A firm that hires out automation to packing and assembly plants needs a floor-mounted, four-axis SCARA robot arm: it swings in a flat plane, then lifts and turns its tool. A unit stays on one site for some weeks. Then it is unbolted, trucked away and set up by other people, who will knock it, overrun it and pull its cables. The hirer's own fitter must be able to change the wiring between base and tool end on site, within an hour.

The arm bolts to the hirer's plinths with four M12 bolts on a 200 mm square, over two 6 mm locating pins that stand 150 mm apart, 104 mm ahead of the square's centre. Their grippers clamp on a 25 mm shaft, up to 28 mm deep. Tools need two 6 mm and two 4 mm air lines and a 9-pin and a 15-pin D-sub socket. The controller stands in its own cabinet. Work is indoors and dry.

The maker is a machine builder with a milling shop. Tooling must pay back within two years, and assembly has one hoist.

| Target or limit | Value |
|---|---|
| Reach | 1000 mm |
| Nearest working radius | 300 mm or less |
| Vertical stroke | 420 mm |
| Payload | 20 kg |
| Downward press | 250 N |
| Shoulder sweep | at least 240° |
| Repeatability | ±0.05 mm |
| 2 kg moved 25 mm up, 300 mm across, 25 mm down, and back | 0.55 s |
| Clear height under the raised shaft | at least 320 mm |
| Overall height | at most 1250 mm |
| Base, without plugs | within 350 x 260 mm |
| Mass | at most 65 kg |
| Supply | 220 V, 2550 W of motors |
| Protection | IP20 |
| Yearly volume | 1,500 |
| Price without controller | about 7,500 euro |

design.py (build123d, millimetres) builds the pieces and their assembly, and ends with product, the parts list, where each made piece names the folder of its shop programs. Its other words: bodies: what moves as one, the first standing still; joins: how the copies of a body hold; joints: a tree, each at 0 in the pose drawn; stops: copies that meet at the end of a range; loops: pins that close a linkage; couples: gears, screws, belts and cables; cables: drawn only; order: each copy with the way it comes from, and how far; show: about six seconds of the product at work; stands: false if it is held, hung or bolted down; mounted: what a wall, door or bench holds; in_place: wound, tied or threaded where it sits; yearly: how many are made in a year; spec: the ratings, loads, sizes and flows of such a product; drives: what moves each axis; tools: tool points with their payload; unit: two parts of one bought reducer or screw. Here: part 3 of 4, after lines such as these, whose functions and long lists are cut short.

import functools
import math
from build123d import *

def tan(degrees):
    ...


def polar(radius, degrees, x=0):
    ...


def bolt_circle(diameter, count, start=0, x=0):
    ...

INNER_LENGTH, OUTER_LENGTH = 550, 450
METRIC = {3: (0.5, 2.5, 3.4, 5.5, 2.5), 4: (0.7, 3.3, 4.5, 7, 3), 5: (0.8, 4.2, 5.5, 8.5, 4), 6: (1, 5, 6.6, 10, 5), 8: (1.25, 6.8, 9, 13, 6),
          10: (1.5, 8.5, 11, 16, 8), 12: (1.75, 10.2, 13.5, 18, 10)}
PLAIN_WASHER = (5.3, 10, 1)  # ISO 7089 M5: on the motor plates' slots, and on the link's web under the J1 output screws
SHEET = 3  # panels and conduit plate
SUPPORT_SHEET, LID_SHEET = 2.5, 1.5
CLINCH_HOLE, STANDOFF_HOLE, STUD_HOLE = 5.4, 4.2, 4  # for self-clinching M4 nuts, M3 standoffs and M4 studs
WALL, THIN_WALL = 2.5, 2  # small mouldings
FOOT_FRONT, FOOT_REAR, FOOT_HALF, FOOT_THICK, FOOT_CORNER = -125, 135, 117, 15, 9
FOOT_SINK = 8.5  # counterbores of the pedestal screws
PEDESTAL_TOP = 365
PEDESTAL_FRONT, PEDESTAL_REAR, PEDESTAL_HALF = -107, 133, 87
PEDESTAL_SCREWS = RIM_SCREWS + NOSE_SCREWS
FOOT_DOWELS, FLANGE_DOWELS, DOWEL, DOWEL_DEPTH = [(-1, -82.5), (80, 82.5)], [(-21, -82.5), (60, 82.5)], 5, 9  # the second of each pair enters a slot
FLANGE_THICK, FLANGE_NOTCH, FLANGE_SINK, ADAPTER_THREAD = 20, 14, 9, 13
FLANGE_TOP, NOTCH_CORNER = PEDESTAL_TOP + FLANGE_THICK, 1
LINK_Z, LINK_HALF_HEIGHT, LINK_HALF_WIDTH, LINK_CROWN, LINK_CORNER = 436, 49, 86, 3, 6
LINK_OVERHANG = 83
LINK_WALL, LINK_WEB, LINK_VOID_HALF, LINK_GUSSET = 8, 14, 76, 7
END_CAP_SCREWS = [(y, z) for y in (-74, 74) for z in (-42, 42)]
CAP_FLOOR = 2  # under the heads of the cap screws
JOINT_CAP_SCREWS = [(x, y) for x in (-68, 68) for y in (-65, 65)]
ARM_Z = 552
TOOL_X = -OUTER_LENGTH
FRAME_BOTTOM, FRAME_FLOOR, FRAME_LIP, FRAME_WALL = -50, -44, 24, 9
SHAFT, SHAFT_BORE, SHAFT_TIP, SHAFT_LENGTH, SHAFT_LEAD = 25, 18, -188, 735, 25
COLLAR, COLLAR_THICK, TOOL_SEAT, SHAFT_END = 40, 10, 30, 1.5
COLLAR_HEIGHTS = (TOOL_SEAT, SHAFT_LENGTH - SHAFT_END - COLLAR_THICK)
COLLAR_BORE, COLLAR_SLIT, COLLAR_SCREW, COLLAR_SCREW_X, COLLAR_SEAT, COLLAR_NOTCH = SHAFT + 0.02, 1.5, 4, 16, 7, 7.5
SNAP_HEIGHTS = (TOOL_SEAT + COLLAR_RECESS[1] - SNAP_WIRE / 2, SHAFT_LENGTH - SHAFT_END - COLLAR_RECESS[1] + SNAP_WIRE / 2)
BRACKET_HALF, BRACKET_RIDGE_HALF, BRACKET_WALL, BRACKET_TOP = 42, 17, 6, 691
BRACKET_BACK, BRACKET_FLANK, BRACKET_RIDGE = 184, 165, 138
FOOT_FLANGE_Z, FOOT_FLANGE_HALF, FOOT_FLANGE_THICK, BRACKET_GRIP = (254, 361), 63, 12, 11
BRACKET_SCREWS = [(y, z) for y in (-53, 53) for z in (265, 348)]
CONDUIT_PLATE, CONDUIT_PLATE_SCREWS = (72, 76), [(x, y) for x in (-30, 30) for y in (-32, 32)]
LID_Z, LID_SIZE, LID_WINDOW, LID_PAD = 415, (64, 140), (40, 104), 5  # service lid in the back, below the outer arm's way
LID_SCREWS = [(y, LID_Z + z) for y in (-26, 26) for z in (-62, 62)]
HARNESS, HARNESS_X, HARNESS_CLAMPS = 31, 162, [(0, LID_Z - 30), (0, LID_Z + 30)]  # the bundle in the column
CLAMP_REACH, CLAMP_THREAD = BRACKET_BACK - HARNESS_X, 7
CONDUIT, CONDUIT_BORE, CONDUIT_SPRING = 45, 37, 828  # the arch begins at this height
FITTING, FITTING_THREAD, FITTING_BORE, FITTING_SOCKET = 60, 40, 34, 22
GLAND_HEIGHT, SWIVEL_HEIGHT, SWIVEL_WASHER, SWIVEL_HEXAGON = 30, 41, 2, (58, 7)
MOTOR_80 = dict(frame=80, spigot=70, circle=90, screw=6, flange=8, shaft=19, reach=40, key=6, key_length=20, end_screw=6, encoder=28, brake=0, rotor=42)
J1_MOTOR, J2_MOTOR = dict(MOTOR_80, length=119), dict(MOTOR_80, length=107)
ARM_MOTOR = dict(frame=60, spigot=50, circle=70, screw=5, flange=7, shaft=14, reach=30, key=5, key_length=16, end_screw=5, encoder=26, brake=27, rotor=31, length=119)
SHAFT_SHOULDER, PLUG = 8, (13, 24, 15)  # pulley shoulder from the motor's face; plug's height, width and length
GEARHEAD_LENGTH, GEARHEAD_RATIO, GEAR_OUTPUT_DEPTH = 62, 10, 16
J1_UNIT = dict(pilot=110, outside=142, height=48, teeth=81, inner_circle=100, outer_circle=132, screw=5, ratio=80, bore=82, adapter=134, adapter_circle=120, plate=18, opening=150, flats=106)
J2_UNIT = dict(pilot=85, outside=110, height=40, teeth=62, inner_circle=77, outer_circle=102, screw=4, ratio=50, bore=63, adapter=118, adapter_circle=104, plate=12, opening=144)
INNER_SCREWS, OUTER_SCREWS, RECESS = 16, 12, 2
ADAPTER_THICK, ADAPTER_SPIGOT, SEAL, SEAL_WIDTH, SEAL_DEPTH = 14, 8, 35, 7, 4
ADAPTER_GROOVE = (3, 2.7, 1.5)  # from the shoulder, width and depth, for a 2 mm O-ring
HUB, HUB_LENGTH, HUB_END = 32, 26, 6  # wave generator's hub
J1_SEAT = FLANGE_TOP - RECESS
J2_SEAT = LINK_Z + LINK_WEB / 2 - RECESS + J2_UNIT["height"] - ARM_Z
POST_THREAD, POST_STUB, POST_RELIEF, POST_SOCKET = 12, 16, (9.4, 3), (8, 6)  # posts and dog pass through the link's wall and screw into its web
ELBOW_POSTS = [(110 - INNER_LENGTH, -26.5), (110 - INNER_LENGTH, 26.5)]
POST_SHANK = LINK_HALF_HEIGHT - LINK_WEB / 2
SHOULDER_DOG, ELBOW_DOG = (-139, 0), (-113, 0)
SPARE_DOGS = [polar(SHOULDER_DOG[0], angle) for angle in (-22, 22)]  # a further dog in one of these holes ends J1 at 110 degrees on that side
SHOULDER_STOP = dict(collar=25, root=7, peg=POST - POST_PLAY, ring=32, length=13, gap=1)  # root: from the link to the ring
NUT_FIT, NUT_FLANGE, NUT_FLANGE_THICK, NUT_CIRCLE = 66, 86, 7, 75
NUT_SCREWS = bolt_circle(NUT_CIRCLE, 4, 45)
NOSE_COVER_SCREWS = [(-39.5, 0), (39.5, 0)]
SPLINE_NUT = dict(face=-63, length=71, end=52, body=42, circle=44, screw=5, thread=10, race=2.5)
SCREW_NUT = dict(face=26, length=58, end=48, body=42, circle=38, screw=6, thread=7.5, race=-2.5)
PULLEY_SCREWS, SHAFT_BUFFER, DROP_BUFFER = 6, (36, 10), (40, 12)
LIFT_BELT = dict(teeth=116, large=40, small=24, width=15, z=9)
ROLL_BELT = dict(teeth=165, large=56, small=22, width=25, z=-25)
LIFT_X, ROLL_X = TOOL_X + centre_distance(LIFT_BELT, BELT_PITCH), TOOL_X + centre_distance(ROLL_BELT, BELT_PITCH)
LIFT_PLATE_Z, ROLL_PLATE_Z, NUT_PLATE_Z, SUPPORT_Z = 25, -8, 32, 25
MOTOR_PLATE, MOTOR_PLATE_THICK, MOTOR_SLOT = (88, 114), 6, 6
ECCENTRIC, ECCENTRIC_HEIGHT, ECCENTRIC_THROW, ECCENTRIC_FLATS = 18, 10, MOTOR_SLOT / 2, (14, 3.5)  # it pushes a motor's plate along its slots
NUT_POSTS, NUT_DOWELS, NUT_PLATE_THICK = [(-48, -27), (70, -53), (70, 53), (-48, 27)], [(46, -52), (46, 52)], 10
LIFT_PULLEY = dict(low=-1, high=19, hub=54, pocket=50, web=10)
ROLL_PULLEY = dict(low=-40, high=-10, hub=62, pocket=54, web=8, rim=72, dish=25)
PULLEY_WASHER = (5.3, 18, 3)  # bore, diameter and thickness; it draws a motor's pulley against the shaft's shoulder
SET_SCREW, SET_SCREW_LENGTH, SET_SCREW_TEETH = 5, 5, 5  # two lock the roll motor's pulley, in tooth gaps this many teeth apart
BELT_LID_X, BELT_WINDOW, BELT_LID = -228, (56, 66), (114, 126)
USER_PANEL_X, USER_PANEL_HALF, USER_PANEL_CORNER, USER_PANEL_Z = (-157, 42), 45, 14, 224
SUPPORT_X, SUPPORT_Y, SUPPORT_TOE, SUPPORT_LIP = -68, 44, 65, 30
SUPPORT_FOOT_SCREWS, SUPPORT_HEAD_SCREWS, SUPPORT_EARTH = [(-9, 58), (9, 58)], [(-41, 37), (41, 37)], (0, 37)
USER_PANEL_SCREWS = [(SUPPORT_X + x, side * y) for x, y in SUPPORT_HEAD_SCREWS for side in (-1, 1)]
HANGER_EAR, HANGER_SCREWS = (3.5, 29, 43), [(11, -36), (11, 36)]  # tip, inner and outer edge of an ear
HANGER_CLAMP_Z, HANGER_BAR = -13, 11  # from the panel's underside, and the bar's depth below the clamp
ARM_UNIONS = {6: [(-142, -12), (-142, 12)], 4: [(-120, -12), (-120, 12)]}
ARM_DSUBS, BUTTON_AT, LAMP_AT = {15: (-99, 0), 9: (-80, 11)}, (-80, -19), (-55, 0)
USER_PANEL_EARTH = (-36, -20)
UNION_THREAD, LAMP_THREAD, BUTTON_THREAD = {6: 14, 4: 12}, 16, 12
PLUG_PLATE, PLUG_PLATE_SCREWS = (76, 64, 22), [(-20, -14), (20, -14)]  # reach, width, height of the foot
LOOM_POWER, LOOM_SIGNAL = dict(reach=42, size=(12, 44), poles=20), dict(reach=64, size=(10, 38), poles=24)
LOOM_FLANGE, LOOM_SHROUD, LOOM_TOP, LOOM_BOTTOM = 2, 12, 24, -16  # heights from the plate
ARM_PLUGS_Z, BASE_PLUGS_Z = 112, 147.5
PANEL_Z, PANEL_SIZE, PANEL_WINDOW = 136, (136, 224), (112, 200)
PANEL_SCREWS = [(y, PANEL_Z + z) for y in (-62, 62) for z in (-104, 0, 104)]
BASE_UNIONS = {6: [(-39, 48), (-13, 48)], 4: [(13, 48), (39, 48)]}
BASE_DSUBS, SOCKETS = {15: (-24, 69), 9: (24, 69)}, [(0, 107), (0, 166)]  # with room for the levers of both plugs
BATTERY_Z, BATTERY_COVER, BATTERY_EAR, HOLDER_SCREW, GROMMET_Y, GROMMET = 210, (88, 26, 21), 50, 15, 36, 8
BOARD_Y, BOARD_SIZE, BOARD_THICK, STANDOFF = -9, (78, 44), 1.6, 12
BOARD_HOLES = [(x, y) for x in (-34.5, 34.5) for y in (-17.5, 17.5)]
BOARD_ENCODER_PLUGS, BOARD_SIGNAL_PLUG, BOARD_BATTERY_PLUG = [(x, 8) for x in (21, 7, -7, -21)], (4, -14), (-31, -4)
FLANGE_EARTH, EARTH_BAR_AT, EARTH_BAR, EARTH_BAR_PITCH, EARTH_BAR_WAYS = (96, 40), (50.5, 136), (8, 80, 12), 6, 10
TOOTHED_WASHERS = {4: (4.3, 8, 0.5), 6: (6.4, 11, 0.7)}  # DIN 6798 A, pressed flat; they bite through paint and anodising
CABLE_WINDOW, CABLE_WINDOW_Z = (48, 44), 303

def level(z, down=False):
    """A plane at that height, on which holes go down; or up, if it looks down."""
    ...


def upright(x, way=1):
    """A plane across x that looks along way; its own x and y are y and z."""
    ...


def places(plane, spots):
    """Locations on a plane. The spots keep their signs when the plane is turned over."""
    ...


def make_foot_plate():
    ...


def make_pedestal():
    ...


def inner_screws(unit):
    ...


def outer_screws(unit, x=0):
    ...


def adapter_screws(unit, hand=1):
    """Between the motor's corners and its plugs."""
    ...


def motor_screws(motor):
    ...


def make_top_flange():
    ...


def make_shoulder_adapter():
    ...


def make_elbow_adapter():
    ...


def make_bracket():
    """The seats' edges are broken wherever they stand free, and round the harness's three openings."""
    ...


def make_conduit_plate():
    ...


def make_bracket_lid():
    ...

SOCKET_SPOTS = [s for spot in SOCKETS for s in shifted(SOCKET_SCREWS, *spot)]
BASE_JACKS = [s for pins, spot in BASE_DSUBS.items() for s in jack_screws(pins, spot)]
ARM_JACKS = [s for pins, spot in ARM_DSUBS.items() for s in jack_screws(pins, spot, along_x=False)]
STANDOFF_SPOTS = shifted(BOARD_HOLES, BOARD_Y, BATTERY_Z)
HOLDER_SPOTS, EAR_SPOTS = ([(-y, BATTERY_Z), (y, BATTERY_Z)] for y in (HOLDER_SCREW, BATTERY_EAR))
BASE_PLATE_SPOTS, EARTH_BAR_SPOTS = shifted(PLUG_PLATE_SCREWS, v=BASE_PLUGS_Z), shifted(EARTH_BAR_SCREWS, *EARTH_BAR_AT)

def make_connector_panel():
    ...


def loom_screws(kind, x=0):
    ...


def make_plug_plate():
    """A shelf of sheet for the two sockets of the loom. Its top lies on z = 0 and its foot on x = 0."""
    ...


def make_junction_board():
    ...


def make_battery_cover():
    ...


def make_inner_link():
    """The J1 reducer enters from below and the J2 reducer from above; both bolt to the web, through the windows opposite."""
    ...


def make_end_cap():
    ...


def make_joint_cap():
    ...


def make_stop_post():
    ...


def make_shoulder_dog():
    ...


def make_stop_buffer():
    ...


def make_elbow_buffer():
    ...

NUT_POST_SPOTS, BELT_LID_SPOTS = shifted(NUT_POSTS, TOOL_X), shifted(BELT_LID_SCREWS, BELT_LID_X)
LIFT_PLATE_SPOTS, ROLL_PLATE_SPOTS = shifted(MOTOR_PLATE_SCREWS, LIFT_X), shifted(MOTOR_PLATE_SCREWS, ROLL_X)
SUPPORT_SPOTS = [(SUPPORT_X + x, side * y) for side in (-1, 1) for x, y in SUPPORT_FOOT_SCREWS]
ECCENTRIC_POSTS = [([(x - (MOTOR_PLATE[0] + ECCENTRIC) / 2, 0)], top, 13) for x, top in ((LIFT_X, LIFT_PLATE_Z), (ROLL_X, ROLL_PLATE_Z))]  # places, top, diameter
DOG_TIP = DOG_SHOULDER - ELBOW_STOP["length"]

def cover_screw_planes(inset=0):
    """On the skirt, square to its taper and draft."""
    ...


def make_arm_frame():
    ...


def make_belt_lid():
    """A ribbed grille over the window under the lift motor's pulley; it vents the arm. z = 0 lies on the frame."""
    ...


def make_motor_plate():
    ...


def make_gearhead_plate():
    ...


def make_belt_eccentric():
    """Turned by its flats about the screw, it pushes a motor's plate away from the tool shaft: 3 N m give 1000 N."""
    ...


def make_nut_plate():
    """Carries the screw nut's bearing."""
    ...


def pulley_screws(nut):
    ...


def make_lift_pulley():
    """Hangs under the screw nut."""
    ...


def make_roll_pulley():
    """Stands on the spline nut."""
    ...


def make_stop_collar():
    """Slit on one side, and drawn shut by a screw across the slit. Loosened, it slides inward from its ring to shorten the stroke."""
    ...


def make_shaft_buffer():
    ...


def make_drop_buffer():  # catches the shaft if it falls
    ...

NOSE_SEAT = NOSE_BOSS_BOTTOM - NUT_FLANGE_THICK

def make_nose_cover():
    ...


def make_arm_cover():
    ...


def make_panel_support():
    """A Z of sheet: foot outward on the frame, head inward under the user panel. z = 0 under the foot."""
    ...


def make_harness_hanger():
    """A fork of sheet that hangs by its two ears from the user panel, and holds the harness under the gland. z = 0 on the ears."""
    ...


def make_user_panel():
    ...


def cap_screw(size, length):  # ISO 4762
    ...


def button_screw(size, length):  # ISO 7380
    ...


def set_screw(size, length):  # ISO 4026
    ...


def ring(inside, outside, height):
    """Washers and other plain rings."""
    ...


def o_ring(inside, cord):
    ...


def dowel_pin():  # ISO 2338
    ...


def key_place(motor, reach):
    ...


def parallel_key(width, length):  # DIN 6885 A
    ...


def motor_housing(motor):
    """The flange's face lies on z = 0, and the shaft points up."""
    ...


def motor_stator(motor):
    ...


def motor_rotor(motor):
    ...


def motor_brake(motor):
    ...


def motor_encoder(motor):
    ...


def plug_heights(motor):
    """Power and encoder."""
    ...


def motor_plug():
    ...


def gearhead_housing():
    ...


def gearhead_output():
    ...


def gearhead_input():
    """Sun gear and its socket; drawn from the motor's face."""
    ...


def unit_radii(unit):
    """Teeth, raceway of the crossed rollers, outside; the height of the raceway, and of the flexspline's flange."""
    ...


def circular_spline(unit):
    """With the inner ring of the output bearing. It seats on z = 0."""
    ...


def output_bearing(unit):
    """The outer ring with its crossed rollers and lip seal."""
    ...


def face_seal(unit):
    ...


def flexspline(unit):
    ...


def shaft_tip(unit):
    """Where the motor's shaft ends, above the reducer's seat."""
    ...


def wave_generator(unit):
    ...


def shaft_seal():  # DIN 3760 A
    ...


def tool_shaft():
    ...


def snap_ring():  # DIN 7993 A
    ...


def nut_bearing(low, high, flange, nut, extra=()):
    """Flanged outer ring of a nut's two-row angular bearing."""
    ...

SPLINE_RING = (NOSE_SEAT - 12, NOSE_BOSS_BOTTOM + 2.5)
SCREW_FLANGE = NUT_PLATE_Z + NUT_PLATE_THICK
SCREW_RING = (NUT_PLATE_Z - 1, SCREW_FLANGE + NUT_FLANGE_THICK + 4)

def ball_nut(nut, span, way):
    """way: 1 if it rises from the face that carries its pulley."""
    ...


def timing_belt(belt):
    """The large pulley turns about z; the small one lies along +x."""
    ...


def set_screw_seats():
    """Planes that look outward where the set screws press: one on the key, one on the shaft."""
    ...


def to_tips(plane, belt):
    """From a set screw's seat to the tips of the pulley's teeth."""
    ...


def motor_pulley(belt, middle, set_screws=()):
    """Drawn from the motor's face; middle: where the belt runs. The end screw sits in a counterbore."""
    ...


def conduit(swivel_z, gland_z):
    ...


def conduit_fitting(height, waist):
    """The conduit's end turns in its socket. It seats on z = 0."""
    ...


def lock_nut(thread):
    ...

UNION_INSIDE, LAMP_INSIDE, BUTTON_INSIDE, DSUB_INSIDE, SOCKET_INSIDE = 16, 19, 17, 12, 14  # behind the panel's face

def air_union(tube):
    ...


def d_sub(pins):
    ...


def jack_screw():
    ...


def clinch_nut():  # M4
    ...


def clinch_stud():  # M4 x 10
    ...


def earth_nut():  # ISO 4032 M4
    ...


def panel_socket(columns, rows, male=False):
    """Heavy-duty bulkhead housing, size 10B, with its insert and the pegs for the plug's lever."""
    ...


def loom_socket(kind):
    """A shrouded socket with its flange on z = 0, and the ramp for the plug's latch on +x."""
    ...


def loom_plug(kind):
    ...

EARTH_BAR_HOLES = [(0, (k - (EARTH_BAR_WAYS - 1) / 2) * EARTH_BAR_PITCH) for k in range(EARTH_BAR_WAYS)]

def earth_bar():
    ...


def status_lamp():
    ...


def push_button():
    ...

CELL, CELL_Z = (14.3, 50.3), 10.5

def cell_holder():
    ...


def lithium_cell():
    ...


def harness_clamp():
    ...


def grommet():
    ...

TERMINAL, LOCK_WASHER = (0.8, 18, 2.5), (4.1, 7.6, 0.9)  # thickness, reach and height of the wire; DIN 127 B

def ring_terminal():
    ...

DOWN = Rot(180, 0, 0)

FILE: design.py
LINK, ARM = Pos(0, 0, LINK_Z), Pos(-INNER_LENGTH, 0, ARM_Z)
TOOL = ARM * Pos(TOOL_X, 0, 0)
J1_DRIVE, J2_DRIVE = Pos(0, 0, J1_SEAT), ARM * Pos(0, 0, J2_SEAT) * DOWN
J1_FACE, J2_FACE = J1_DRIVE * Pos(0, 0, -J1_UNIT["plate"] - ADAPTER_THICK), J2_DRIVE * Pos(0, 0, -J2_UNIT["plate"] - ADAPTER_THICK)
LIFT_FACE, ROLL_FACE = (ARM * Pos(x, 0, z + MOTOR_PLATE_THICK) * DOWN for x, z in ((LIFT_X, LIFT_PLATE_Z), (ROLL_X, ROLL_PLATE_Z)))
ROLL_MOTOR_FACE = ROLL_FACE * Pos(0, 0, -GEARHEAD_LENGTH)
MOTOR_CASES = {"J1": J1_FACE * Rot(0, 0, 90), "J2": J2_FACE, "J3": LIFT_FACE * Rot(0, 0, -90), "J4": ROLL_MOTOR_FACE * Rot(0, 0, 90)}  # the plugs lie on their +x
MOTORS = {"J1": J1_MOTOR, "J2": J2_MOTOR, "J3": ARM_MOTOR, "J4": ARM_MOTOR}
PANEL_FACE, PANEL_BACK = upright(PEDESTAL_REAR + SHEET), upright(PEDESTAL_REAR, -1)
USER_FACE, USER_BACK = level(USER_PANEL_Z + SHEET), level(USER_PANEL_Z, down=True)
BOARD = places(PANEL_BACK.offset(STANDOFF - SHEET), [(BOARD_Y, BATTERY_Z)])[0]
BATTERY = places(PANEL_FACE, [(0, BATTERY_Z)])[0]
SUPPORTS = [ARM * Pos(SUPPORT_X, 0, SUPPORT_Z) * Rot(0, 0, turn) for turn in (0, 180)]
SWIVEL, GLAND = Pos(0, 0, BRACKET_TOP + SHEET + SWIVEL_WASHER), ARM * USER_FACE.location
HANGER = ARM * Pos(0, 0, USER_PANEL_Z)
CLAMPS = [*places(upright(BRACKET_BACK), HARNESS_CLAMPS), HANGER * places(upright(CLAMP_REACH), [(0, HANGER_CLAMP_Z)])[0]]
END_CAPS = [LINK * upright(LINK_OVERHANG).location, LINK * upright(-INNER_LENGTH - LINK_OVERHANG, -1).location]
JOINT_CAPS = [LINK * Pos(0, 0, LINK_HALF_HEIGHT), LINK * Pos(-INNER_LENGTH, 0, -LINK_HALF_HEIGHT) * DOWN]
POSTS, DOG = [LINK * Pos(x, y, LINK_HALF_HEIGHT) for x, y in ELBOW_POSTS], LINK * Pos(*SHOULDER_DOG, -LINK_HALF_HEIGHT) * DOWN
COLLARS = [TOOL * Pos(0, 0, SHAFT_TIP + z) * Rot(0, 0, 45) * turn for z, turn in zip(COLLAR_HEIGHTS, (Pos(0, 0, COLLAR_THICK) * DOWN, Location()))]
COLLAR_SCREWS = [place * Pos(COLLAR_SCREW_X, COLLAR_SEAT, COLLAR_THICK / 2) * Rot(-90, 0, 0) for place in COLLARS]
BUFFER_Z = (SPLINE_NUT["face"] - SPLINE_NUT["length"] - SHAFT_BUFFER[1], SCREW_NUT["face"] + SCREW_NUT["length"])
J3_STOPS = (BUFFER_Z[1] + DROP_BUFFER[1] - (SHAFT_TIP + COLLAR_HEIGHTS[1]), BUFFER_Z[0] - (SHAFT_TIP + COLLAR_HEIGHTS[0] + COLLAR_THICK))
ECCENTRIC_AXES = [ARM * Pos(*spot, top) for (spot,), top, _ in ECCENTRIC_POSTS]
PLUG_PLATES = [Pos(PEDESTAL_REAR, 0, BASE_PLUGS_Z) * Rot(0, 0, 180), ARM * Pos(SUPPORT_X, SUPPORT_Y, ARM_PLUGS_Z) * Rot(0, 0, -90)]
POWER_PLUGS, SIGNAL_PLUGS = ([plate * Pos(kind["reach"], 0, 0) for plate in PLUG_PLATES] for kind in (LOOM_POWER, LOOM_SIGNAL))
BAR = places(PANEL_BACK, [EARTH_BAR_AT])[0]
EARTH_POINTS = [ARM * Pos(*USER_PANEL_EARTH, USER_PANEL_Z) * DOWN * Rot(0, 0, 180), Pos(*FLANGE_EARTH, PEDESTAL_TOP) * DOWN * Rot(0, 0, 180),
                SUPPORTS[0] * Pos(0, SUPPORT_Y, SUPPORT_EARTH[1]) * Rot(90, 0, 0) * Rot(0, 0, 180)]
TERMINALS = [place * Pos(0, 0, TOOTHED_WASHERS[4][2]) for place in EARTH_POINTS]


def on(origin, z, spots, down=False):
    """Screws and other small parts on a level of that frame."""
    return [origin * place for place in places(level(z, down), spots)]


def on_panels(base_spots, arm_spots, behind=False):
    return places(PANEL_BACK if behind else PANEL_FACE, base_spots) + [ARM * place * Rot(0, 0, 90) for place in places(USER_BACK if behind else USER_FACE, arm_spots)]


def plug_places(axis):
    return [MOTOR_CASES[axis] * Pos(MOTORS[axis]["frame"] / 2, 0, z) for z in plug_heights(MOTORS[axis])]


def drive_screws(unit, drive):
    """Circular spline, output ring and adapter."""
    return (on(drive, unit["screw"] + 0.5 - unit["plate"], inner_screws(unit), True), on(drive, unit["height"] + LINK_WEB - RECESS, outer_screws(unit)),
            on(drive, -unit["plate"] - ADAPTER_THICK, adapter_screws(unit), True))


if __name__ == "__main__":
    HERE = Location()
    j1_screws, j2_screws = drive_screws(J1_UNIT, J1_DRIVE), drive_screws(J2_UNIT, J2_DRIVE)
    hubs = [J1_DRIVE * Pos(0, 0, shaft_tip(J1_UNIT) + HUB_END), J2_DRIVE * Pos(0, 0, shaft_tip(J2_UNIT) + HUB_END)]
    pulley_ends = [face * Pos(0, 0, ARM_MOTOR["reach"] + 0.5) for face in (LIFT_FACE, ROLL_FACE)]
    plate_screws = [*on(ARM, LIFT_PLATE_Z + MOTOR_PLATE_THICK, LIFT_PLATE_SPOTS), *on(ARM, ROLL_PLATE_Z + MOTOR_PLATE_THICK, ROLL_PLATE_SPOTS)]
    arm_motors, adapter_seal = [MOTOR_CASES["J3"], MOTOR_CASES["J4"]], ADAPTER_THICK + ADAPTER_GROOVE[0] + ADAPTER_GROOVE[1] / 2
    dowel, end_cap, joint_cap, post, collar, wire_ring = dowel_pin(), make_end_cap(), make_joint_cap(), make_stop_post(), make_stop_collar(), snap_ring()
    support, eccentric, plug, seal, terminal = make_panel_support(), make_belt_eccentric(), motor_plug(), shaft_seal(), ring_terminal()
    plug_plate, power_pair, signal_pair = make_plug_plate(), *[(loom_socket(kind), loom_plug(kind)) for kind in (LOOM_POWER, LOOM_SIGNAL)]
    housing, stator, rotor, brake, encoder = (part(ARM_MOTOR) for part in (motor_housing, motor_stator, motor_rotor, motor_brake, motor_encoder))
    jack, clinch, clamp, stud, nut = jack_screw(), clinch_nut(), harness_clamp(), clinch_stud(), earth_nut()
    earth_stack, bite = Pos(0, 0, TERMINAL[0] + LOCK_WASHER[2]), {size: Pos(0, 0, washer[2]) for size, washer in TOOTHED_WASHERS.items()}
    bracket_screws, lid_screws = places(upright(PEDESTAL_REAR + BRACKET_GRIP), BRACKET_SCREWS), places(upright(BRACKET_BACK + LID_SHEET), LID_SCREWS)
    head_screws = on(HERE, BRACKET_TOP + SHEET, CONDUIT_PLATE_SCREWS)
    assembly = Compound(children=[
        HERE * make_foot_plate(),  # Foot plate-1
        Pos(0, 0, FOOT_THICK) * make_pedestal(),  # Pedestal-1
        Pos(0, 0, PEDESTAL_TOP) * make_top_flange(),  # Top flange-1
        *[place * dowel for place in on(HERE, FOOT_THICK + DOWEL_DEPTH, FOOT_DOWELS, True) + on(HERE, PEDESTAL_TOP - DOWEL_DEPTH, FLANGE_DOWELS) + on(TOOL, NUT_PLATE_Z - DOWEL_DEPTH, NUT_DOWELS)],  # Dowel
        *[place * cap_screw(8, 20) for place in on(HERE, FOOT_SINK, PEDESTAL_SCREWS, True)],  # Foot screw
        *[place * cap_screw(8, 25) for place in on(HERE, FLANGE_TOP - FLANGE_SINK, PEDESTAL_SCREWS)],  # Flange screw
        # Shoulder drive
        J1_DRIVE * circular_spline(J1_UNIT),  # J1 circular spline-1
        J1_DRIVE * flexspline(J1_UNIT),  # J1 flexspline-1
        J1_DRIVE * output_bearing(J1_UNIT),  # J1 crossed roller bearing-1
        J1_DRIVE * wave_generator(J1_UNIT),  # J1 wave generator-1
        J1_DRIVE * Pos(0, 0, 0.5) * o_ring(J1_UNIT["bore"] + 2, 1.5),  # J1 seat O-ring-1
        J1_DRIVE * Pos(0, 0, J1_UNIT["height"] - 0.5) * o_ring(face_seal(J1_UNIT), 1.5),  # J1 output O-ring-1
        J1_FACE * Pos(0, 0, adapter_seal) * o_ring(J1_UNIT["bore"] - 3, 2),  # J1 adapter O-ring-1
        J1_FACE * make_shoulder_adapter(),  # Shoulder adapter-1
        MOTOR_CASES["J1"] * motor_housing(J1_MOTOR),  # J1 motor housing-1
        MOTOR_CASES["J1"] * motor_stator(J1_MOTOR),  # J1 motor stator-1
        J1_FACE * motor_rotor(J1_MOTOR),  # J1 motor rotor-1
        MOTOR_CASES["J1"] * motor_encoder(J1_MOTOR),  # J1 encoder-1
        *[place * plug for place in plug_places("J1")],  # J1 motor plug
        *[place * cap_screw(5, 25) for place in j1_screws[0]],  # J1 spline screw, thread lock
        *[place * ring(*PLAIN_WASHER) for place in j1_screws[1]],  # J1 output washer
        *[place * Pos(0, 0, PLAIN_WASHER[2]) * cap_screw(5, 30) for place in j1_screws[1]],  # J1 output screw, thread lock
        # Elbow drive
        J2_DRIVE * circular_spline(J2_UNIT),  # J2 circular spline-1
        J2_DRIVE * flexspline(J2_UNIT),  # J2 flexspline-1
        J2_DRIVE * output_bearing(J2_UNIT),  # J2 crossed roller bearing-1
        J2_DRIVE * wave_generator(J2_UNIT),  # J2 wave generator-1
        J2_DRIVE * Pos(0, 0, 0.5) * o_ring(J2_UNIT["bore"] + 2, 1.5),  # J2 seat O-ring-1
        J2_DRIVE * Pos(0, 0, J2_UNIT["height"] - 0.5) * o_ring(face_seal(J2_UNIT), 1.5),  # J2 output O-ring-1
        J2_FACE * Pos(0, 0, adapter_seal) * o_ring(J2_UNIT["bore"] - 3, 2),  # J2 adapter O-ring-1
        J2_FACE * make_elbow_adapter(),  # Elbow adapter-1
        MOTOR_CASES["J2"] * motor_housing(J2_MOTOR),  # J2 motor housing-1
        MOTOR_CASES["J2"] * motor_stator(J2_MOTOR),  # J2 motor stator-1
        J2_FACE * motor_rotor(J2_MOTOR),  # J2 motor rotor-1

        MOTOR_CASES["J2"] * motor_encoder(J2_MOTOR),  # J2 encoder-1
        *[place * plug for place in plug_places("J2")],  # J2 motor plug
        *[place * cap_screw(4, 20) for place in j2_screws[0]],  # J2 spline screw, thread lock
        *[place * cap_screw(4, 30) for place in j2_screws[1]],  # J2 output screw, thread lock
        # Shared by both
        *[face * Pos(0, 0, SEAL_DEPTH) * seal for face in (J1_FACE, J2_FACE)],  # Shaft seal
        *[face * key_place(MOTOR_80, MOTOR_80["reach"]) * parallel_key(MOTOR_80["key"], MOTOR_80["key_length"]) for face in (J1_FACE, J2_FACE)],  # Wave generator key
        *[hub * ring(6.4, 18, 1.6) for hub in hubs],  # Wave generator washer
        *[hub * Pos(0, 0, 1.6) * cap_screw(6, 20) for hub in hubs],  # Wave generator screw, thread lock
        *[place * cap_screw(6, 20) for face in (J1_FACE, J2_FACE) for place in on(face, -MOTOR_80["flange"], motor_screws(MOTOR_80), True)],  # Large motor screw
        *[place * cap_screw(6, 25) for place in j1_screws[2] + j2_screws[2]],  # Adapter screw
        # Inner link
        LINK * make_inner_link(),  # Inner link-1
        *[place * end_cap for place in END_CAPS],  # End cap
        *[place * joint_cap for place in JOINT_CAPS],  # Joint cap
        *[place * button_screw(4, 10) for cap in END_CAPS for place in on(cap, CAP_FLOOR, END_CAP_SCREWS)],  # End cap screw
        *[place * button_screw(4, 10) for cap in JOINT_CAPS for place in on(cap, CAP_FLOOR, JOINT_CAP_SCREWS)],  # Joint cap screw
        *[place * post for place in POSTS],  # Stop post
        DOG * make_shoulder_dog(),  # Shoulder dog-1
        DOG * Pos(0, 0, SHOULDER_STOP["root"]) * make_stop_buffer(),  # Stop buffer-1
        # Outer arm
        ARM * make_arm_frame(),  # Arm frame-1
        ARM * Pos(*ELBOW_DOG, DOG_TIP) * make_elbow_buffer(),  # Elbow buffer-1
        ARM * Pos(BELT_LID_X, 0, FRAME_BOTTOM) * DOWN * make_belt_lid(),  # Belt lid-1
        *[place * button_screw(4, 8) for place in on(ARM, FRAME_BOTTOM - WALL, BELT_LID_SPOTS, True)],  # Belt lid screw
        TOOL * Pos(0, 0, SHAFT_TIP) * tool_shaft(),  # Tool shaft-1
        *[place * collar for place in COLLARS],  # Stop collar
        *[place * cap_screw(COLLAR_SCREW, 16) for place in COLLAR_SCREWS],  # Collar screw, thread lock
        *[TOOL * Pos(0, 0, SHAFT_TIP + z) * wire_ring for z in SNAP_HEIGHTS],  # Shaft snap ring
        TOOL * ball_nut(SPLINE_NUT, SPLINE_RING, -1),  # Spline nut-1
        TOOL * nut_bearing(*SPLINE_RING, NOSE_SEAT, SPLINE_NUT, NOSE_COVER_SCREWS),  # Spline nut bearing-1
        *[place * cap_screw(5, 16) for place in on(TOOL, NOSE_SEAT, NUT_SCREWS, True)],  # Spline bearing screw
        TOOL * Pos(0, 0, SPLINE_NUT["face"]) * make_roll_pulley(),  # Roll pulley-1
        *[place * cap_screw(5, 16) for place in on(TOOL, SPLINE_NUT["face"] + ROLL_PULLEY["web"], pulley_screws(SPLINE_NUT))],  # Roll pulley screw, thread lock
        TOOL * ball_nut(SCREW_NUT, SCREW_RING, 1),  # Screw nut-1
        TOOL * nut_bearing(*SCREW_RING, SCREW_FLANGE, SCREW_NUT),  # Screw nut bearing-1
        *[place * cap_screw(5, 16) for place in on(TOOL, SCREW_FLANGE + NUT_FLANGE_THICK, NUT_SCREWS)],  # Screw bearing screw
        TOOL * Pos(0, 0, SCREW_NUT["face"]) * make_lift_pulley(),  # Lift pulley-1
        *[place * cap_screw(6, 16) for place in on(TOOL, SCREW_NUT["face"] - LIFT_PULLEY["web"], pulley_screws(SCREW_NUT), True)],  # Lift pulley screw, thread lock
        TOOL * Pos(0, 0, NUT_PLATE_Z) * make_nut_plate(),  # Nut plate-1
        *[place * cap_screw(5, 20) for place in on(TOOL, SCREW_FLANGE, NUT_POSTS)],  # Nut plate screw
        TOOL * Pos(0, 0, BUFFER_Z[0]) * make_shaft_buffer(),  # Shaft buffer-1
        TOOL * Pos(0, 0, BUFFER_Z[1]) * make_drop_buffer(),  # Drop buffer-1
        TOOL * Pos(0, 0, LIFT_BELT["z"]) * timing_belt(LIFT_BELT),  # Lift belt-1
        TOOL * Pos(0, 0, ROLL_BELT["z"]) * timing_belt(ROLL_BELT),  # Roll belt-1
        # Lift and roll motors
        ARM * Pos(LIFT_X, 0, LIFT_PLATE_Z) * make_motor_plate(),  # Motor plate-1
        ARM * Pos(ROLL_X, 0, ROLL_PLATE_Z) * make_gearhead_plate(),  # Gearhead plate-1
        *[place * ring(*PLAIN_WASHER) for place in plate_screws],  # Plate washer
        *[place * Pos(0, 0, PLAIN_WASHER[2]) * cap_screw(5, 16) for place in plate_screws],  # Plate screw
        *[place * Rot(0, 0, 90) * Pos(-ECCENTRIC_THROW, 0, 0) * eccentric for place in ECCENTRIC_AXES],  # Belt eccentric
        *[place * Pos(0, 0, ECCENTRIC_HEIGHT) * cap_screw(5, 20) for place in ECCENTRIC_AXES],  # Eccentric screw
        *[place * housing for place in arm_motors],  # Arm motor housing
        *[place * stator for place in arm_motors],  # Arm motor stator
        *[face * rotor for face in (LIFT_FACE, ROLL_MOTOR_FACE)],  # Arm motor rotor
        *[place * brake for place in arm_motors],  # Arm motor brake
        *[place * encoder for place in arm_motors],  # Arm motor encoder
        *[place * plug for axis in ("J3", "J4") for place in plug_places(axis)],  # Arm motor plug
        ROLL_FACE * gearhead_housing(),  # Gearhead housing-1
        ROLL_FACE * gearhead_output(),  # Gearhead output-1
        ROLL_MOTOR_FACE * gearhead_input(),  # Gearhead input-1
        *[place * cap_screw(5, 12) for place in on(LIFT_FACE, -ARM_MOTOR["flange"], motor_screws(ARM_MOTOR), True)],  # Lift motor screw
        *[place * button_screw(5, 12) for place in on(ROLL_FACE, MOTOR_PLATE_THICK, motor_screws(ARM_MOTOR))],  # Gearhead screw
        *[place * cap_screw(5, 16) for place in on(ROLL_MOTOR_FACE, -ARM_MOTOR["flange"], motor_screws(ARM_MOTOR), True)],  # Roll motor screw
        *[face * key_place(ARM_MOTOR, ARM_MOTOR["reach"]) * parallel_key(ARM_MOTOR["key"], ARM_MOTOR["key_length"]) for face in (LIFT_FACE, ROLL_FACE, ROLL_MOTOR_FACE)],  # Pulley key
        LIFT_FACE * motor_pulley(LIFT_BELT, LIFT_PLATE_Z + MOTOR_PLATE_THICK - LIFT_BELT["z"]),  # Lift motor pulley-1
        ROLL_FACE * motor_pulley(ROLL_BELT, ROLL_PLATE_Z + MOTOR_PLATE_THICK - ROLL_BELT["z"], set_screw_seats()),  # Roll motor pulley-1
        *[ROLL_FACE * plane.offset(SET_SCREW_LENGTH).location * set_screw(SET_SCREW, SET_SCREW_LENGTH) for plane in set_screw_seats()],  # Pulley set screw, thread lock
        *[place * ring(*PULLEY_WASHER) for place in pulley_ends],  # Pulley washer
        *[place * Pos(0, 0, PULLEY_WASHER[2]) * cap_screw(5, 12) for place in pulley_ends],  # Pulley end screw, thread lock
        # Covers and user panel
        TOOL * make_nose_cover(),  # Nose cover-1
        *[place * cap_screw(4, 16) for place in on(TOOL, NOSE_SEAT - WALL, NOSE_COVER_SCREWS, True)],  # Nose screw
        ARM * make_arm_cover(),  # Arm cover-1
        *[ARM * plane.location * button_screw(4, 10) for plane in cover_screw_planes()],  # Cover screw
        *[place * support for place in SUPPORTS],  # Panel support
        *[place * cap_screw(5, 12) for place in on(ARM, SUPPORT_Z + SUPPORT_SHEET, SUPPORT_SPOTS)],  # Support screw
        ARM * Pos(0, 0, USER_PANEL_Z) * make_user_panel(),  # User panel-1
        *[place * button_screw(4, 8) for place in on(ARM, USER_PANEL_Z + SHEET, USER_PANEL_SCREWS + HANGER_SCREWS)],  # User panel screw
        HANGER * make_harness_hanger(),  # Harness hanger-1
        *[place * clinch for place in on(HANGER, -SUPPORT_SHEET, USER_PANEL_SCREWS + HANGER_SCREWS, True)],  # Arm clinch nut
        on_panels([], [LAMP_AT])[0] * status_lamp(),  # Status lamp-1
        on_panels([], [LAMP_AT], True)[0] * lock_nut(LAMP_THREAD),  # Lamp nut-1
        on_panels([], [BUTTON_AT])[0] * push_button(),  # Brake release button-1
        *[place * air_union(6) for place in on_panels(BASE_UNIONS[6], ARM_UNIONS[6])],  # Large air union
        *[place * air_union(4) for place in on_panels(BASE_UNIONS[4], ARM_UNIONS[4])],  # Small air union
        *[place * lock_nut(UNION_THREAD[6]) for place in on_panels(BASE_UNIONS[6], ARM_UNIONS[6], True)],  # Large lock nut
        *[place * lock_nut(UNION_THREAD[4]) for place in on_panels(BASE_UNIONS[4], [*ARM_UNIONS[4], BUTTON_AT], True)],  # Small lock nut
        *[place * d_sub(15) for place in on_panels([BASE_DSUBS[15]], [ARM_DSUBS[15]])],  # User socket 15
        *[place * d_sub(9) for place in on_panels([BASE_DSUBS[9]], [ARM_DSUBS[9]])],  # User socket 9
        *[place * Pos(0, 0, 1) * jack for place in on_panels(BASE_JACKS, ARM_JACKS)],  # Jack screw
        # Bracket and conduit
        HERE * make_bracket(),  # Bracket-1
        *[place * ring(*TOOTHED_WASHERS[6]) for place in bracket_screws],  # Large toothed washer
        *[place * bite[6] * cap_screw(6, 20) for place in bracket_screws],  # Bracket screw
        places(upright(BRACKET_BACK), [(0, LID_Z)])[0] * make_bracket_lid(),  # Bracket lid-1
        *[place * bite[4] * button_screw(4, 10) for place in lid_screws],  # Bracket lid screw
        *[place * clamp for place in CLAMPS],  # Harness clamp
        *[place * Pos(0, 0, sheet) * button_screw(4, 8) for place, sheet in zip(CLAMPS, (LID_SHEET, LID_SHEET, SUPPORT_SHEET))],  # Clamp screw
        Pos(0, 0, BRACKET_TOP) * make_conduit_plate(),  # Conduit plate-1
        *[place * bite[4] * button_screw(4, 10) for place in head_screws],  # Conduit plate screw
        SWIVEL * Pos(0, 0, -SWIVEL_WASHER) * ring(FITTING_THREAD + 0.5, 68, SWIVEL_WASHER),  # Swivel washer-1
        SWIVEL * conduit_fitting(SWIVEL_HEIGHT, True),  # Conduit swivel-1
        GLAND * conduit_fitting(GLAND_HEIGHT, False),  # Conduit gland-1
        *[place * lock_nut(FITTING_THREAD) for place in (Pos(0, 0, BRACKET_TOP) * DOWN, ARM * USER_BACK.location)],  # Conduit nut
        HERE * conduit(SWIVEL.position.Z + SWIVEL_HEIGHT - FITTING_SOCKET, GLAND.position.Z + GLAND_HEIGHT - FITTING_SOCKET),  # Conduit-1
        # Ends of the loom
        *[place * plug_plate for place in PLUG_PLATES],  # Plug plate
        *[plate * place * button_screw(4, 8) for plate, wall in zip(PLUG_PLATES, (SHEET, SUPPORT_SHEET)) for place in places(upright(-wall, -1), PLUG_PLATE_SCREWS)],  # Plug plate screw
        *[place * power_pair[0] for place in POWER_PLUGS],  # Loom power socket
        *[place * power_pair[1] for place in POWER_PLUGS],  # Loom power plug
        *[place * signal_pair[0] for place in SIGNAL_PLUGS],  # Loom signal socket
        *[place * signal_pair[1] for place in SIGNAL_PLUGS],  # Loom signal plug
        *[place * button_screw(3, 6) for plate in PLUG_PLATES for kind in (LOOM_POWER, LOOM_SIGNAL) for place in on(plate, LOOM_FLANGE, loom_screws(kind, kind["reach"]))],  # Loom socket screw
        # Connector panel
        places(upright(PEDESTAL_REAR), [(0, PANEL_Z)])[0] * make_connector_panel(),  # Connector panel-1
        *[place * button_screw(4, 10) for place in places(PANEL_FACE, PANEL_SCREWS)],  # Connector panel screw
        places(PANEL_FACE, SOCKETS)[0] * panel_socket(6, 3, male=True),  # Power socket-1
        places(PANEL_FACE, SOCKETS)[1] * panel_socket(7, 6),  # Signal socket-1
        *[place * cap_screw(4, 10) for place in places(PANEL_FACE.offset(4), SOCKET_SPOTS)],  # Socket screw
        *[place * clinch for place in places(PANEL_BACK, SOCKET_SPOTS)],  # Socket clinch nut
        *[place * ring(3, STANDOFF_HOLE, STANDOFF) for place in places(PANEL_BACK.offset(-SHEET), STANDOFF_SPOTS)],  # Standoff
        BOARD * make_junction_board(),  # Junction board-1
        *[place * button_screw(3, 6) for place in on(BOARD, BOARD_THICK, BOARD_HOLES)],  # Board screw
        BATTERY * cell_holder(),  # Cell holder-1
        *[place * button_screw(3, 6) for place in places(PANEL_FACE.offset(1.5), HOLDER_SPOTS)],  # Holder screw
        BATTERY * Pos(-CELL[1] / 2, 0, CELL_Z) * Rot(0, 90, 0) * lithium_cell(),  # Backup cell-1
        BATTERY * make_battery_cover(),  # Battery cover-1
        *[place * button_screw(3, 6) for place in places(PANEL_FACE.offset(WALL), EAR_SPOTS)],  # Battery cover screw
        BATTERY * Pos(GROMMET_Y, 0, -SHEET) * grommet(),  # Grommet-1
        # Earthing
        BAR * earth_bar(),  # Earth bar-1
        *[place * button_screw(4, 10) for place in places(PANEL_FACE, EARTH_BAR_SPOTS)],  # Earth bar screw
        *[place * ring(*TOOTHED_WASHERS[4]) for place in EARTH_POINTS + lid_screws + head_screws],  # Toothed washer
        *[place * terminal for place in TERMINALS],  # Earth terminal
        *[place * Pos(0, 0, TERMINAL[0]) * ring(*LOCK_WASHER) for place in TERMINALS],  # Earth washer
        *[place * Pos(0, 0, -sheet) * stud for place, sheet in zip(EARTH_POINTS[::2], (SHEET, SUPPORT_SHEET))],  # Earth stud
        *[place * earth_stack * nut for place in TERMINALS[::2]],  # Earth nut
        TERMINALS[1] * earth_stack * button_screw(4, 10),  # Earth screw-1
    ])


# ---------------------------------------------------------------- harness

def rounded_way(corners, radius):
    """Points and directions along straight runs with round bends."""
    corners = [Vector(c) for c in corners]
    stations = [(corners[0], (corners[1] - corners[0]).normalized())]
    for before, corner, after in zip(corners, corners[1:], corners[2:]):
        come, go = (corner - before).normalized(), (after - corner).normalized()
        turn = come.get_angle(go)
        if turn > 0.5:
            reach, middle = radius * tan(turn / 2), (come + go).normalized()
            stations.append((corner - come * reach, come))
            if turn > 50:
                stations.append((corner + (go - come).normalized() * (math.hypot(radius, reach) - radius), middle))
            stations.append((corner + go * reach, go))
    stations.append((corners[-1], (corners[-1] - corners[-2]).normalized()))
    return [s for s, following in zip(stations, [*stations[1:], None]) if following is None or (following[0] - s[0]).length > 1]


TRUNK_X, TRUNK_Z, TRUNK_BEND, TRUNK_END = 82, 263, 35, USER_PANEL_Z + HANGER_CLAMP_Z  # the harness rises here in the pedestal, and ends in its clamp under the gland
TRUNK = [("base", *station) for station in rounded_way([(TRUNK_X, 0, TRUNK_Z), *[(x, 0, CABLE_WINDOW_Z - 3) for x in (TRUNK_X, HARNESS_X)], (HARNESS_X, 0, 550), (0, 0, 668), (0, 0, 700)], TRUNK_BEND)]
TRUNK += [("conduit", Vector(x - INNER_LENGTH / 2, 0, CONDUIT_SPRING + z), Vector(-z, 0, x).normalized()) for x, z in (polar(INNER_LENGTH / 2, angle) for angle in range(0, 181, 30))]
TRUNK += [("outer arm", Vector(-INNER_LENGTH, 0, ARM_Z + TRUNK_END), Vector(0, 0, -1))]
LANES = bolt_circle(24, 10, 18) + bolt_circle(9.4, 4, 45) + [(0, 0)]  # places in the bundle


def line(diameter, finish, *parts):
    return {"d": diameter, "finish": finish, "through": [[body, [round(v, 2) for v in point], [round(v, 4) for v in way]] for part in parts for body, point, way in part]}


def run(body, diameter, *corners):
    return [(body, *station) for station in rounded_way(corners, 3.2 * diameter)]


def through_conduit(diameter, finish, lane, start, *arm_corners):
    """From its plug in the pedestal, in its lane of the bundle, and on through corners in the arm. None in a corner keeps the lane."""
    out, across = LANES[lane]
    trunk = [(body, point + Vector(-way.Z, 0, way.X) * out + Vector(0, across, 0), way) for body, point, way in TRUNK]
    rise, drop = trunk[0][1], trunk[-1][1]
    corners = [Vector(drop.X if x is None else x - INNER_LENGTH, drop.Y if y is None else y, ARM_Z + z) for x, y, z in arm_corners]
    return line(diameter, finish, run("base", diameter, *[(rise.X if x is None else x, y, z) for x, y, z in start], rise - Vector(0, 0, 12), rise), trunk[1:-1], run("outer arm", diameter, drop, *corners))


def behind_panel(spot, depth, dy=0, dz=0):
    return [(PEDESTAL_REAR + SHEET - depth, spot[0] + dy, spot[1] + dz)]


def on_board(spot, height=BOARD_THICK):
    return tuple((BOARD * Pos(*spot, height)).position)


def up_to(spot, depth, low):
    return (None, None, low), (*spot, low), (*spot, USER_PANEL_Z + SHEET - depth)


def loom_end(socket, along, z, origin=Location()):
    """A point over or under one of the loom's plugs; along: its place on the row of contacts."""
    return tuple((origin.inverse() * socket * Pos(0, along, z)).position)


def from_base_plug(socket, along):
    return [loom_end(socket, along, z) for z in (LOOM_TOP, LOOM_TOP + 16)]


def to_arm_plug(socket, along):
    over, end = (loom_end(socket, along, z, ARM) for z in (LOOM_TOP + 22, LOOM_TOP))
    return (None, None, over[2]), over, end


def air_way(union, y):
    """From a union past the plug plate."""
    return [*behind_panel(union, UNION_INSIDE), (None, *union), (None, y, BASE_PLUGS_Z - 22), (None, y, BASE_PLUGS_Z + 30)]


def panel_lead(diameter, finish, start, socket, along):
    """From the back of a socket in the connector panel up into one of the loom's."""
    x, y, z = loom_end(socket, along, LOOM_BOTTOM)
    return line(diameter, finish, run("base", diameter, start, (x, start[1], start[2]), (x, y, z - 6), (x, y, z)))


def arm_lead(diameter, finish, socket, along, low, *corners):
    """From under one of the loom's sockets in the arm, down to that height, and on through the corners."""
    x, y, z = loom_end(socket, along, LOOM_BOTTOM, ARM)
    return line(diameter, finish, run("outer arm", diameter, *[(ARM * Pos(*corner)).position for corner in ((x, y, z), (x, y, low), *corners)]))


def to_plug(axis, which, low):
    """Corners in the arm, from that height on. The elbow's plugs are entered from the side, the others from behind."""
    x, y, z = (ARM.inverse() * plug_places(axis)[which] * Pos(PLUG[0] / 2, 0, 0)).position
    if axis == "J2":
        side = -1 if which else 1
        return low, (x, side * 40, low), (x, side * 36, z), (x, side * PLUG[1] / 2, z)
    behind = x + (34, 29)[which]
    return low, *([(-100, y, low), (behind + 30, y, low)] if axis == "J3" else [(behind, y, low)]), (behind, y, z), (x + PLUG[1] / 2, y, z)


def on_bar(way, beyond):
    """Out of one of the earth bar's terminals, counted from below."""
    return [tuple((BAR * Pos(*EARTH_BAR_HOLES[way], EARTH_BAR[2] + reach)).position) for reach in (0, beyond)]


def shoulder_cable(diameter, finish, which, start, *corners):
    plug = (plug_places("J1")[which] * Pos(PLUG[0] / 2, -PLUG[1] / 2, 0)).position
    return line(diameter, finish, run("base", diameter, start, *corners, (corners[-1][0], plug.Y, plug.Z), plug))


def from_terminal(number, beyond):
    return [tuple((TERMINALS[number] * Pos(TERMINAL[1] + reach, 0, TERMINAL[2])).position) for reach in (0, beyond)]


POWER, ENCODER, EARTH, AIR = "orange plastic", "grey plastic", "yellow-green plastic", "blue plastic"
PANEL_LUG, SUPPORT_LUG = ([tuple((ARM.inverse() * Pos(*point)).position) for point in from_terminal(k, 11)[::-1]] for k in (0, 2))
(BASE_POWER, ARM_POWER), (BASE_SIGNAL, ARM_SIGNAL) = POWER_PLUGS, SIGNAL_PLUGS
# Supply, all from the controller's cabinet, which holds the fuses, the four servo drivers and the two-channel stop circuit. A stop brakes the axes by their motors,
# then cuts the drivers and drops the brakes; if power fails, the drivers short the windings.
#   motor phases, 220 V from the drivers, by 12 pins of the power socket (16 A): J1 6.5 A, 20 A peak; J2 4.8 A, 16 A peak; J3 and J4 2.5 A, 9 A peak; each on 4 x 0.75 mm2, good for 9 A lasting
#   24 V, 1 A, by 4 pins of the power socket: the J3 and J4 brakes, 0.3 A each, from the drivers' brake outputs on two more cores of their motor cables. Its last 2 pins are bridged, for the stop circuit
#   24 V, 0.1 A, by 4 poles of the signal socket: the lamp, and the button as an input, on the lamp cable
#   5 V, 0.6 A, by 12 poles of the signal socket and the junction board: four absolute encoders, each with an RS-485 pair to its driver
#   3.6 V from the lithium cell, by the junction board: the encoders' turn counters while the controller is off
#   earth, from the power socket to the bar on the connector panel, and from there one conductor a terminal: top flange, outer arm, user panel and the four motors.
#     Pedestal, bracket, bracket lid and conduit plate are bonded by bare seats and toothed washers. The inner link holds no wire.
# The loom is made and tested on the bench with its conduit and the user panel. In the pedestal its power plug takes three motor cables (16 cores) and the lamp cable, its signal plug
# both user cables; its encoder cables plug into the board. In the arm its power plug takes the motor cables and earth, its signal plug the encoders. The air tubes push into their unions.
CABLES = [
    shoulder_cable(6.5, POWER, 0, *behind_panel(SOCKETS[0], SOCKET_INSIDE, 26, 6), (46, 26, SOCKETS[0][1] + 6)),
    shoulder_cable(5, ENCODER, 1, on_board(BOARD_ENCODER_PLUGS[3]), (48, 12, 218)),
    # The loom
    through_conduit(6.5, POWER, 9, from_base_plug(BASE_POWER, 2), *to_arm_plug(ARM_POWER, 15)),
    through_conduit(6.5, POWER, 8, from_base_plug(BASE_POWER, 10), *to_arm_plug(ARM_POWER, 5)),
    through_conduit(6.5, POWER, 0, from_base_plug(BASE_POWER, -6), *to_arm_plug(ARM_POWER, -5)),
    *[through_conduit(5, ENCODER, lane, [on_board(spot), (None, *on_board(spot)[1:])], *to_arm_plug(ARM_SIGNAL, along))
      for lane, spot, along in zip((13, 12, 10), BOARD_ENCODER_PLUGS, (-11, 0, 11))],
    through_conduit(6, AIR, 7, air_way(BASE_UNIONS[6][0], -45), *up_to(ARM_UNIONS[6][0], UNION_INSIDE, 185)),
    through_conduit(6, AIR, 4, air_way(BASE_UNIONS[6][1], -37), *up_to(ARM_UNIONS[6][1], UNION_INSIDE, 185)),
    through_conduit(4, AIR, 6, air_way(BASE_UNIONS[4][0], 36), *up_to(ARM_UNIONS[4][0], UNION_INSIDE, 192)),
    through_conduit(4, AIR, 3, air_way(BASE_UNIONS[4][1], 42), *up_to(ARM_UNIONS[4][1], UNION_INSIDE, 192)),
    through_conduit(5.5, "black plastic", 5, from_base_plug(BASE_SIGNAL, 8), *up_to(ARM_DSUBS[15], DSUB_INSIDE, 168)),
    through_conduit(5, "black plastic", 11, from_base_plug(BASE_SIGNAL, -8), *up_to((ARM_DSUBS[9][0], 5), DSUB_INSIDE, 176)),
    through_conduit(4, "black plastic", 2, from_base_plug(BASE_POWER, 18), *up_to(LAMP_AT, LAMP_INSIDE, 168)),
    through_conduit(3, EARTH, 1, on_bar(8, 22), *to_arm_plug(ARM_POWER, -15)),
    through_conduit(3, EARTH, 14, on_bar(9, 12), (None, None, 190), (*PANEL_LUG[0][:2], 190), *PANEL_LUG),
    line(2.5, "black plastic", run("outer arm", 2.5, *[(ARM * Pos(*spot, z)).position for spot, z in (
        ((LAMP_AT[0], -3), USER_PANEL_Z + SHEET - LAMP_INSIDE), ((LAMP_AT[0], -3), 198), (BUTTON_AT, 198), (BUTTON_AT, USER_PANEL_Z + SHEET - BUTTON_INSIDE))])),
    # Leads in the arm
    *[arm_lead(6.5, POWER, ARM_POWER, along, *to_plug(axis, 0, low)) for axis, along, low in (("J2", 15, 72), ("J3", 5, 74), ("J4", -5, 66))],
    *[arm_lead(5, ENCODER, ARM_SIGNAL, along, *to_plug(axis, 1, low)) for axis, along, low in (("J2", 11, 79), ("J3", 0, 80), ("J4", -11, 78))],
    arm_lead(3, EARTH, ARM_POWER, -15, SUPPORT_LUG[0][2], (SUPPORT_LUG[0][0], 20, SUPPORT_LUG[0][2]), *SUPPORT_LUG),
    # Leads of the connector panel
    *[panel_lead(6.5, POWER, *behind_panel(SOCKETS[0], SOCKET_INSIDE, -along, -9), BASE_POWER, along) for along in (-6, 2, 10)],
    panel_lead(5.5, "black plastic", *behind_panel(BASE_DSUBS[15], DSUB_INSIDE), BASE_SIGNAL, 8),
    panel_lead(5, "black plastic", *behind_panel(BASE_DSUBS[9], DSUB_INSIDE), BASE_SIGNAL, -8),
    line(4, "black plastic", run("base", 4, *behind_panel(SOCKETS[1], SOCKET_INSIDE, -26, 10), (104, -26, 176), (104, -46, 156), (104, -46, 116), *[loom_end(BASE_POWER, 18, LOOM_BOTTOM - z) for z in (15.5, 0)])),
    line(6, ENCODER, run("base", 6, *behind_panel(SOCKETS[1], SOCKET_INSIDE, -13, -10), (102, -13, SOCKETS[1][1] - 10), (102, -13, 196), on_board(BOARD_SIGNAL_PLUG))),
    line(2.5, "red plastic", run("base", 2.5, (PEDESTAL_REAR + 12, 28, BATTERY_Z), (PEDESTAL_REAR + 12, GROMMET_Y, BATTERY_Z), (106, GROMMET_Y + 2, BATTERY_Z), (106, *on_board(BOARD_BATTERY_PLUG)[1:]), on_board(BOARD_BATTERY_PLUG))),
    # Earth: the supply, the top flange, and the cores of the four motors
    line(3, EARTH, run("base", 3, *behind_panel(SOCKETS[0], SOCKET_INSIDE, 28, -12), (110, 28, SOCKETS[0][1] - 12), *on_bar(0, 11)[::-1])),
    line(3, EARTH, run("base", 3, *on_bar(7, 55), (66, 60, 200), (66, 60, 330), *from_terminal(1, 12)[::-1])),
    shoulder_cable(2, EARTH, 0, *on_bar(1, 68)),
    *[line(2, EARTH, run("base", 2, *on_bar(way, 30), *[loom_end(BASE_POWER, along, LOOM_BOTTOM - z) for z in (drop, 0)])) for way, along, drop in ((2, -12, 16), (3, -15, 12), (4, -18, 8))],
]


# ---------------------------------------------------------------- product

UP, BELOW, BEHIND, AHEAD = [0, 0, 1], [0, 0, -1], [1, 0, 0], [-1, 0, 0]
WHITE_PAINT, WHITE_PLASTIC, GREY = "#dcdeda paint", "#dcdeda plastic", "#8c8d8f paint"


def some(name, first, last=None):
    """Copies first to last; or the first so many."""
    return [f"{name}-{k}" for k in (range(first, last + 1) if last else range(1, first + 1))]


def made(name, material, finish, **more):
    return {name: {"folder": name.lower().replace(" ", "_"), "material": material, "finish": finish, **more}}


def unit(name, material, finish, grams, *threads, **more):
    return {"bought": name, "material": material, "finish": finish, "grams": grams, **({"threads": [t for group in threads for t in group]} if threads else {}), **more}


def thread(size, spots, start, end, male=False, pitch=None):
    return [{"male": male, "d": size, "pitch": pitch or METRIC[size][0], "from": [x, y, start], "to": [x, y, end]} for x, y in spots]


def put(*names, way=UP, travel=60):
    return {"put": [copy for name in names for copy in ([name] if isinstance(name, str) else name)], "from": way, "travel": travel}


def group(name, *steps):
    return {"group": name, "steps": list(steps)}


def hinge(name, on_body, moves, x, z, **more):
    return {"name": name, "type": "hinge", "on": on_body, "moves": moves, "at": [x, 0, z], "axis": UP, **more}


AXIS = [(0, 0)]

POST_THREADS = thread(POST_THREAD, AXIS, -POST_SHANK - POST_STUB, -POST_SHANK - POST_RELIEF[1], True)
WEB_THREADS = thread(POST_THREAD, [*ELBOW_POSTS, SHOULDER_DOG, *SPARE_DOGS], LINK_WEB / 2, -LINK_WEB / 2)
SET_SCREW_THREADS = [{"male": False, "d": SET_SCREW, "pitch": METRIC[SET_SCREW][0], "from": list(plane.offset(to_tips(plane, ROLL_BELT)).origin), "to": list(plane.origin)} for plane in set_screw_seats()]


def motor_pieces(prefix, encoder_name, motor, name, grams):
    end = thread(motor["end_screw"], AXIS, motor["reach"], motor["reach"] - 16)
    return {f"{prefix} housing": unit(name, "aluminium", "black paint", 0.22 * grams), f"{prefix} stator": unit(name, "electrical steel and copper", "copper", 0.44 * grams),
            f"{prefix} rotor": unit(name, "steel and magnets", "bright steel", 0.27 * grams, end), encoder_name: unit(name, "PBT", "black plastic", 0.07 * grams - 30),
            f"{prefix} plug": unit(name, "PBT", "dark grey plastic", 15)}


def reducer_pieces(axis, u, name, grams):
    flange = unit_radii(u)[4]
    return {f"{axis} circular spline": unit(name, "alloy steel", "grey steel", 0.38 * grams, thread(u["screw"], inner_screws(u), 0, 15)),
            f"{axis} crossed roller bearing": unit(name, "bearing steel", "bright steel", 0.34 * grams, thread(u["screw"], outer_screws(u), flange, flange - 16)),
            f"{axis} flexspline": unit(name, "alloy steel", "blackened steel", 0.11 * grams), f"{axis} wave generator": unit(name, "alloy steel", "bright steel", 0.17 * grams),
            f"{axis} seat O-ring": {"bought": f"ORING {u['bore'] + 2}x1.5"}, f"{axis} output O-ring": {"bought": f"ORING {face_seal(u)}x1.5"}, f"{axis} adapter O-ring": {"bought": f"ORING {u['bore'] - 3}x2"}}


def motor_copies(axis):
    if axis in ("J1", "J2"):
        return [f"{axis} motor housing-1", f"{axis} motor stator-1", f"{axis} motor rotor-1", f"{axis} encoder-1", *some(f"{axis} motor plug", 2)]
    k = int(axis[1]) - 2
    return [*[f"Arm motor {part}-{k}" for part in ("housing", "stator", "rotor", "brake", "encoder")], *some("Arm motor plug", 2 * k - 1, 2 * k)]


def still(copies):
    return [copy for copy in copies if "rotor" not in copy]


def drive_steps(k, carrier, adapter, toward, away):
    """A reducer onto its carrier, then the motor with its adapter from the other side."""
    axis = f"J{k}"
    return [
        put(carrier), put(f"{axis} seat O-ring-1", way=toward),
        put(*[f"{axis} {part}-1" for part in ("circular spline", "crossed roller bearing", "flexspline", "wave generator")], way=toward, travel=90),
        put(some(f"{axis} spline screw, thread lock", INNER_SCREWS), way=away, travel=130),
        group(f"{axis} motor", put(adapter), put(f"Shaft seal-{k}", way=away), put(f"{axis} adapter O-ring-1", way=toward), put(motor_copies(axis), way=away),
              put(some("Large motor screw", 4 * k - 3, 4 * k), way=away, travel=140), put(f"Wave generator key-{k}", way=BEHIND, travel=10) | {"path": [[4, 0, 0], [0, 0, 40 * toward[2]]]}),
        put(f"@{axis} motor", way=away, travel=150), put(some("Adapter screw", 4 * k - 3, 4 * k), way=away, travel=150),
        put(f"Wave generator washer-{k}", way=toward), put(f"Wave generator screw, thread lock-{k}", way=toward), put(f"{axis} output O-ring-1", way=toward),
    ]


def pulley_steps(k, pulley):
    return [put(f"Pulley key-{k}", way=BEHIND), put(pulley, way=BELOW), put(f"Pulley washer-{k}", way=BELOW), put(f"Pulley end screw, thread lock-{k}", way=BELOW)]


def earth_steps(k, fastener, way):
    return [put(part, way=way, travel=20) for part in (f"Toothed washer-{k}", f"Earth terminal-{k}", f"Earth washer-{k}", fastener)]
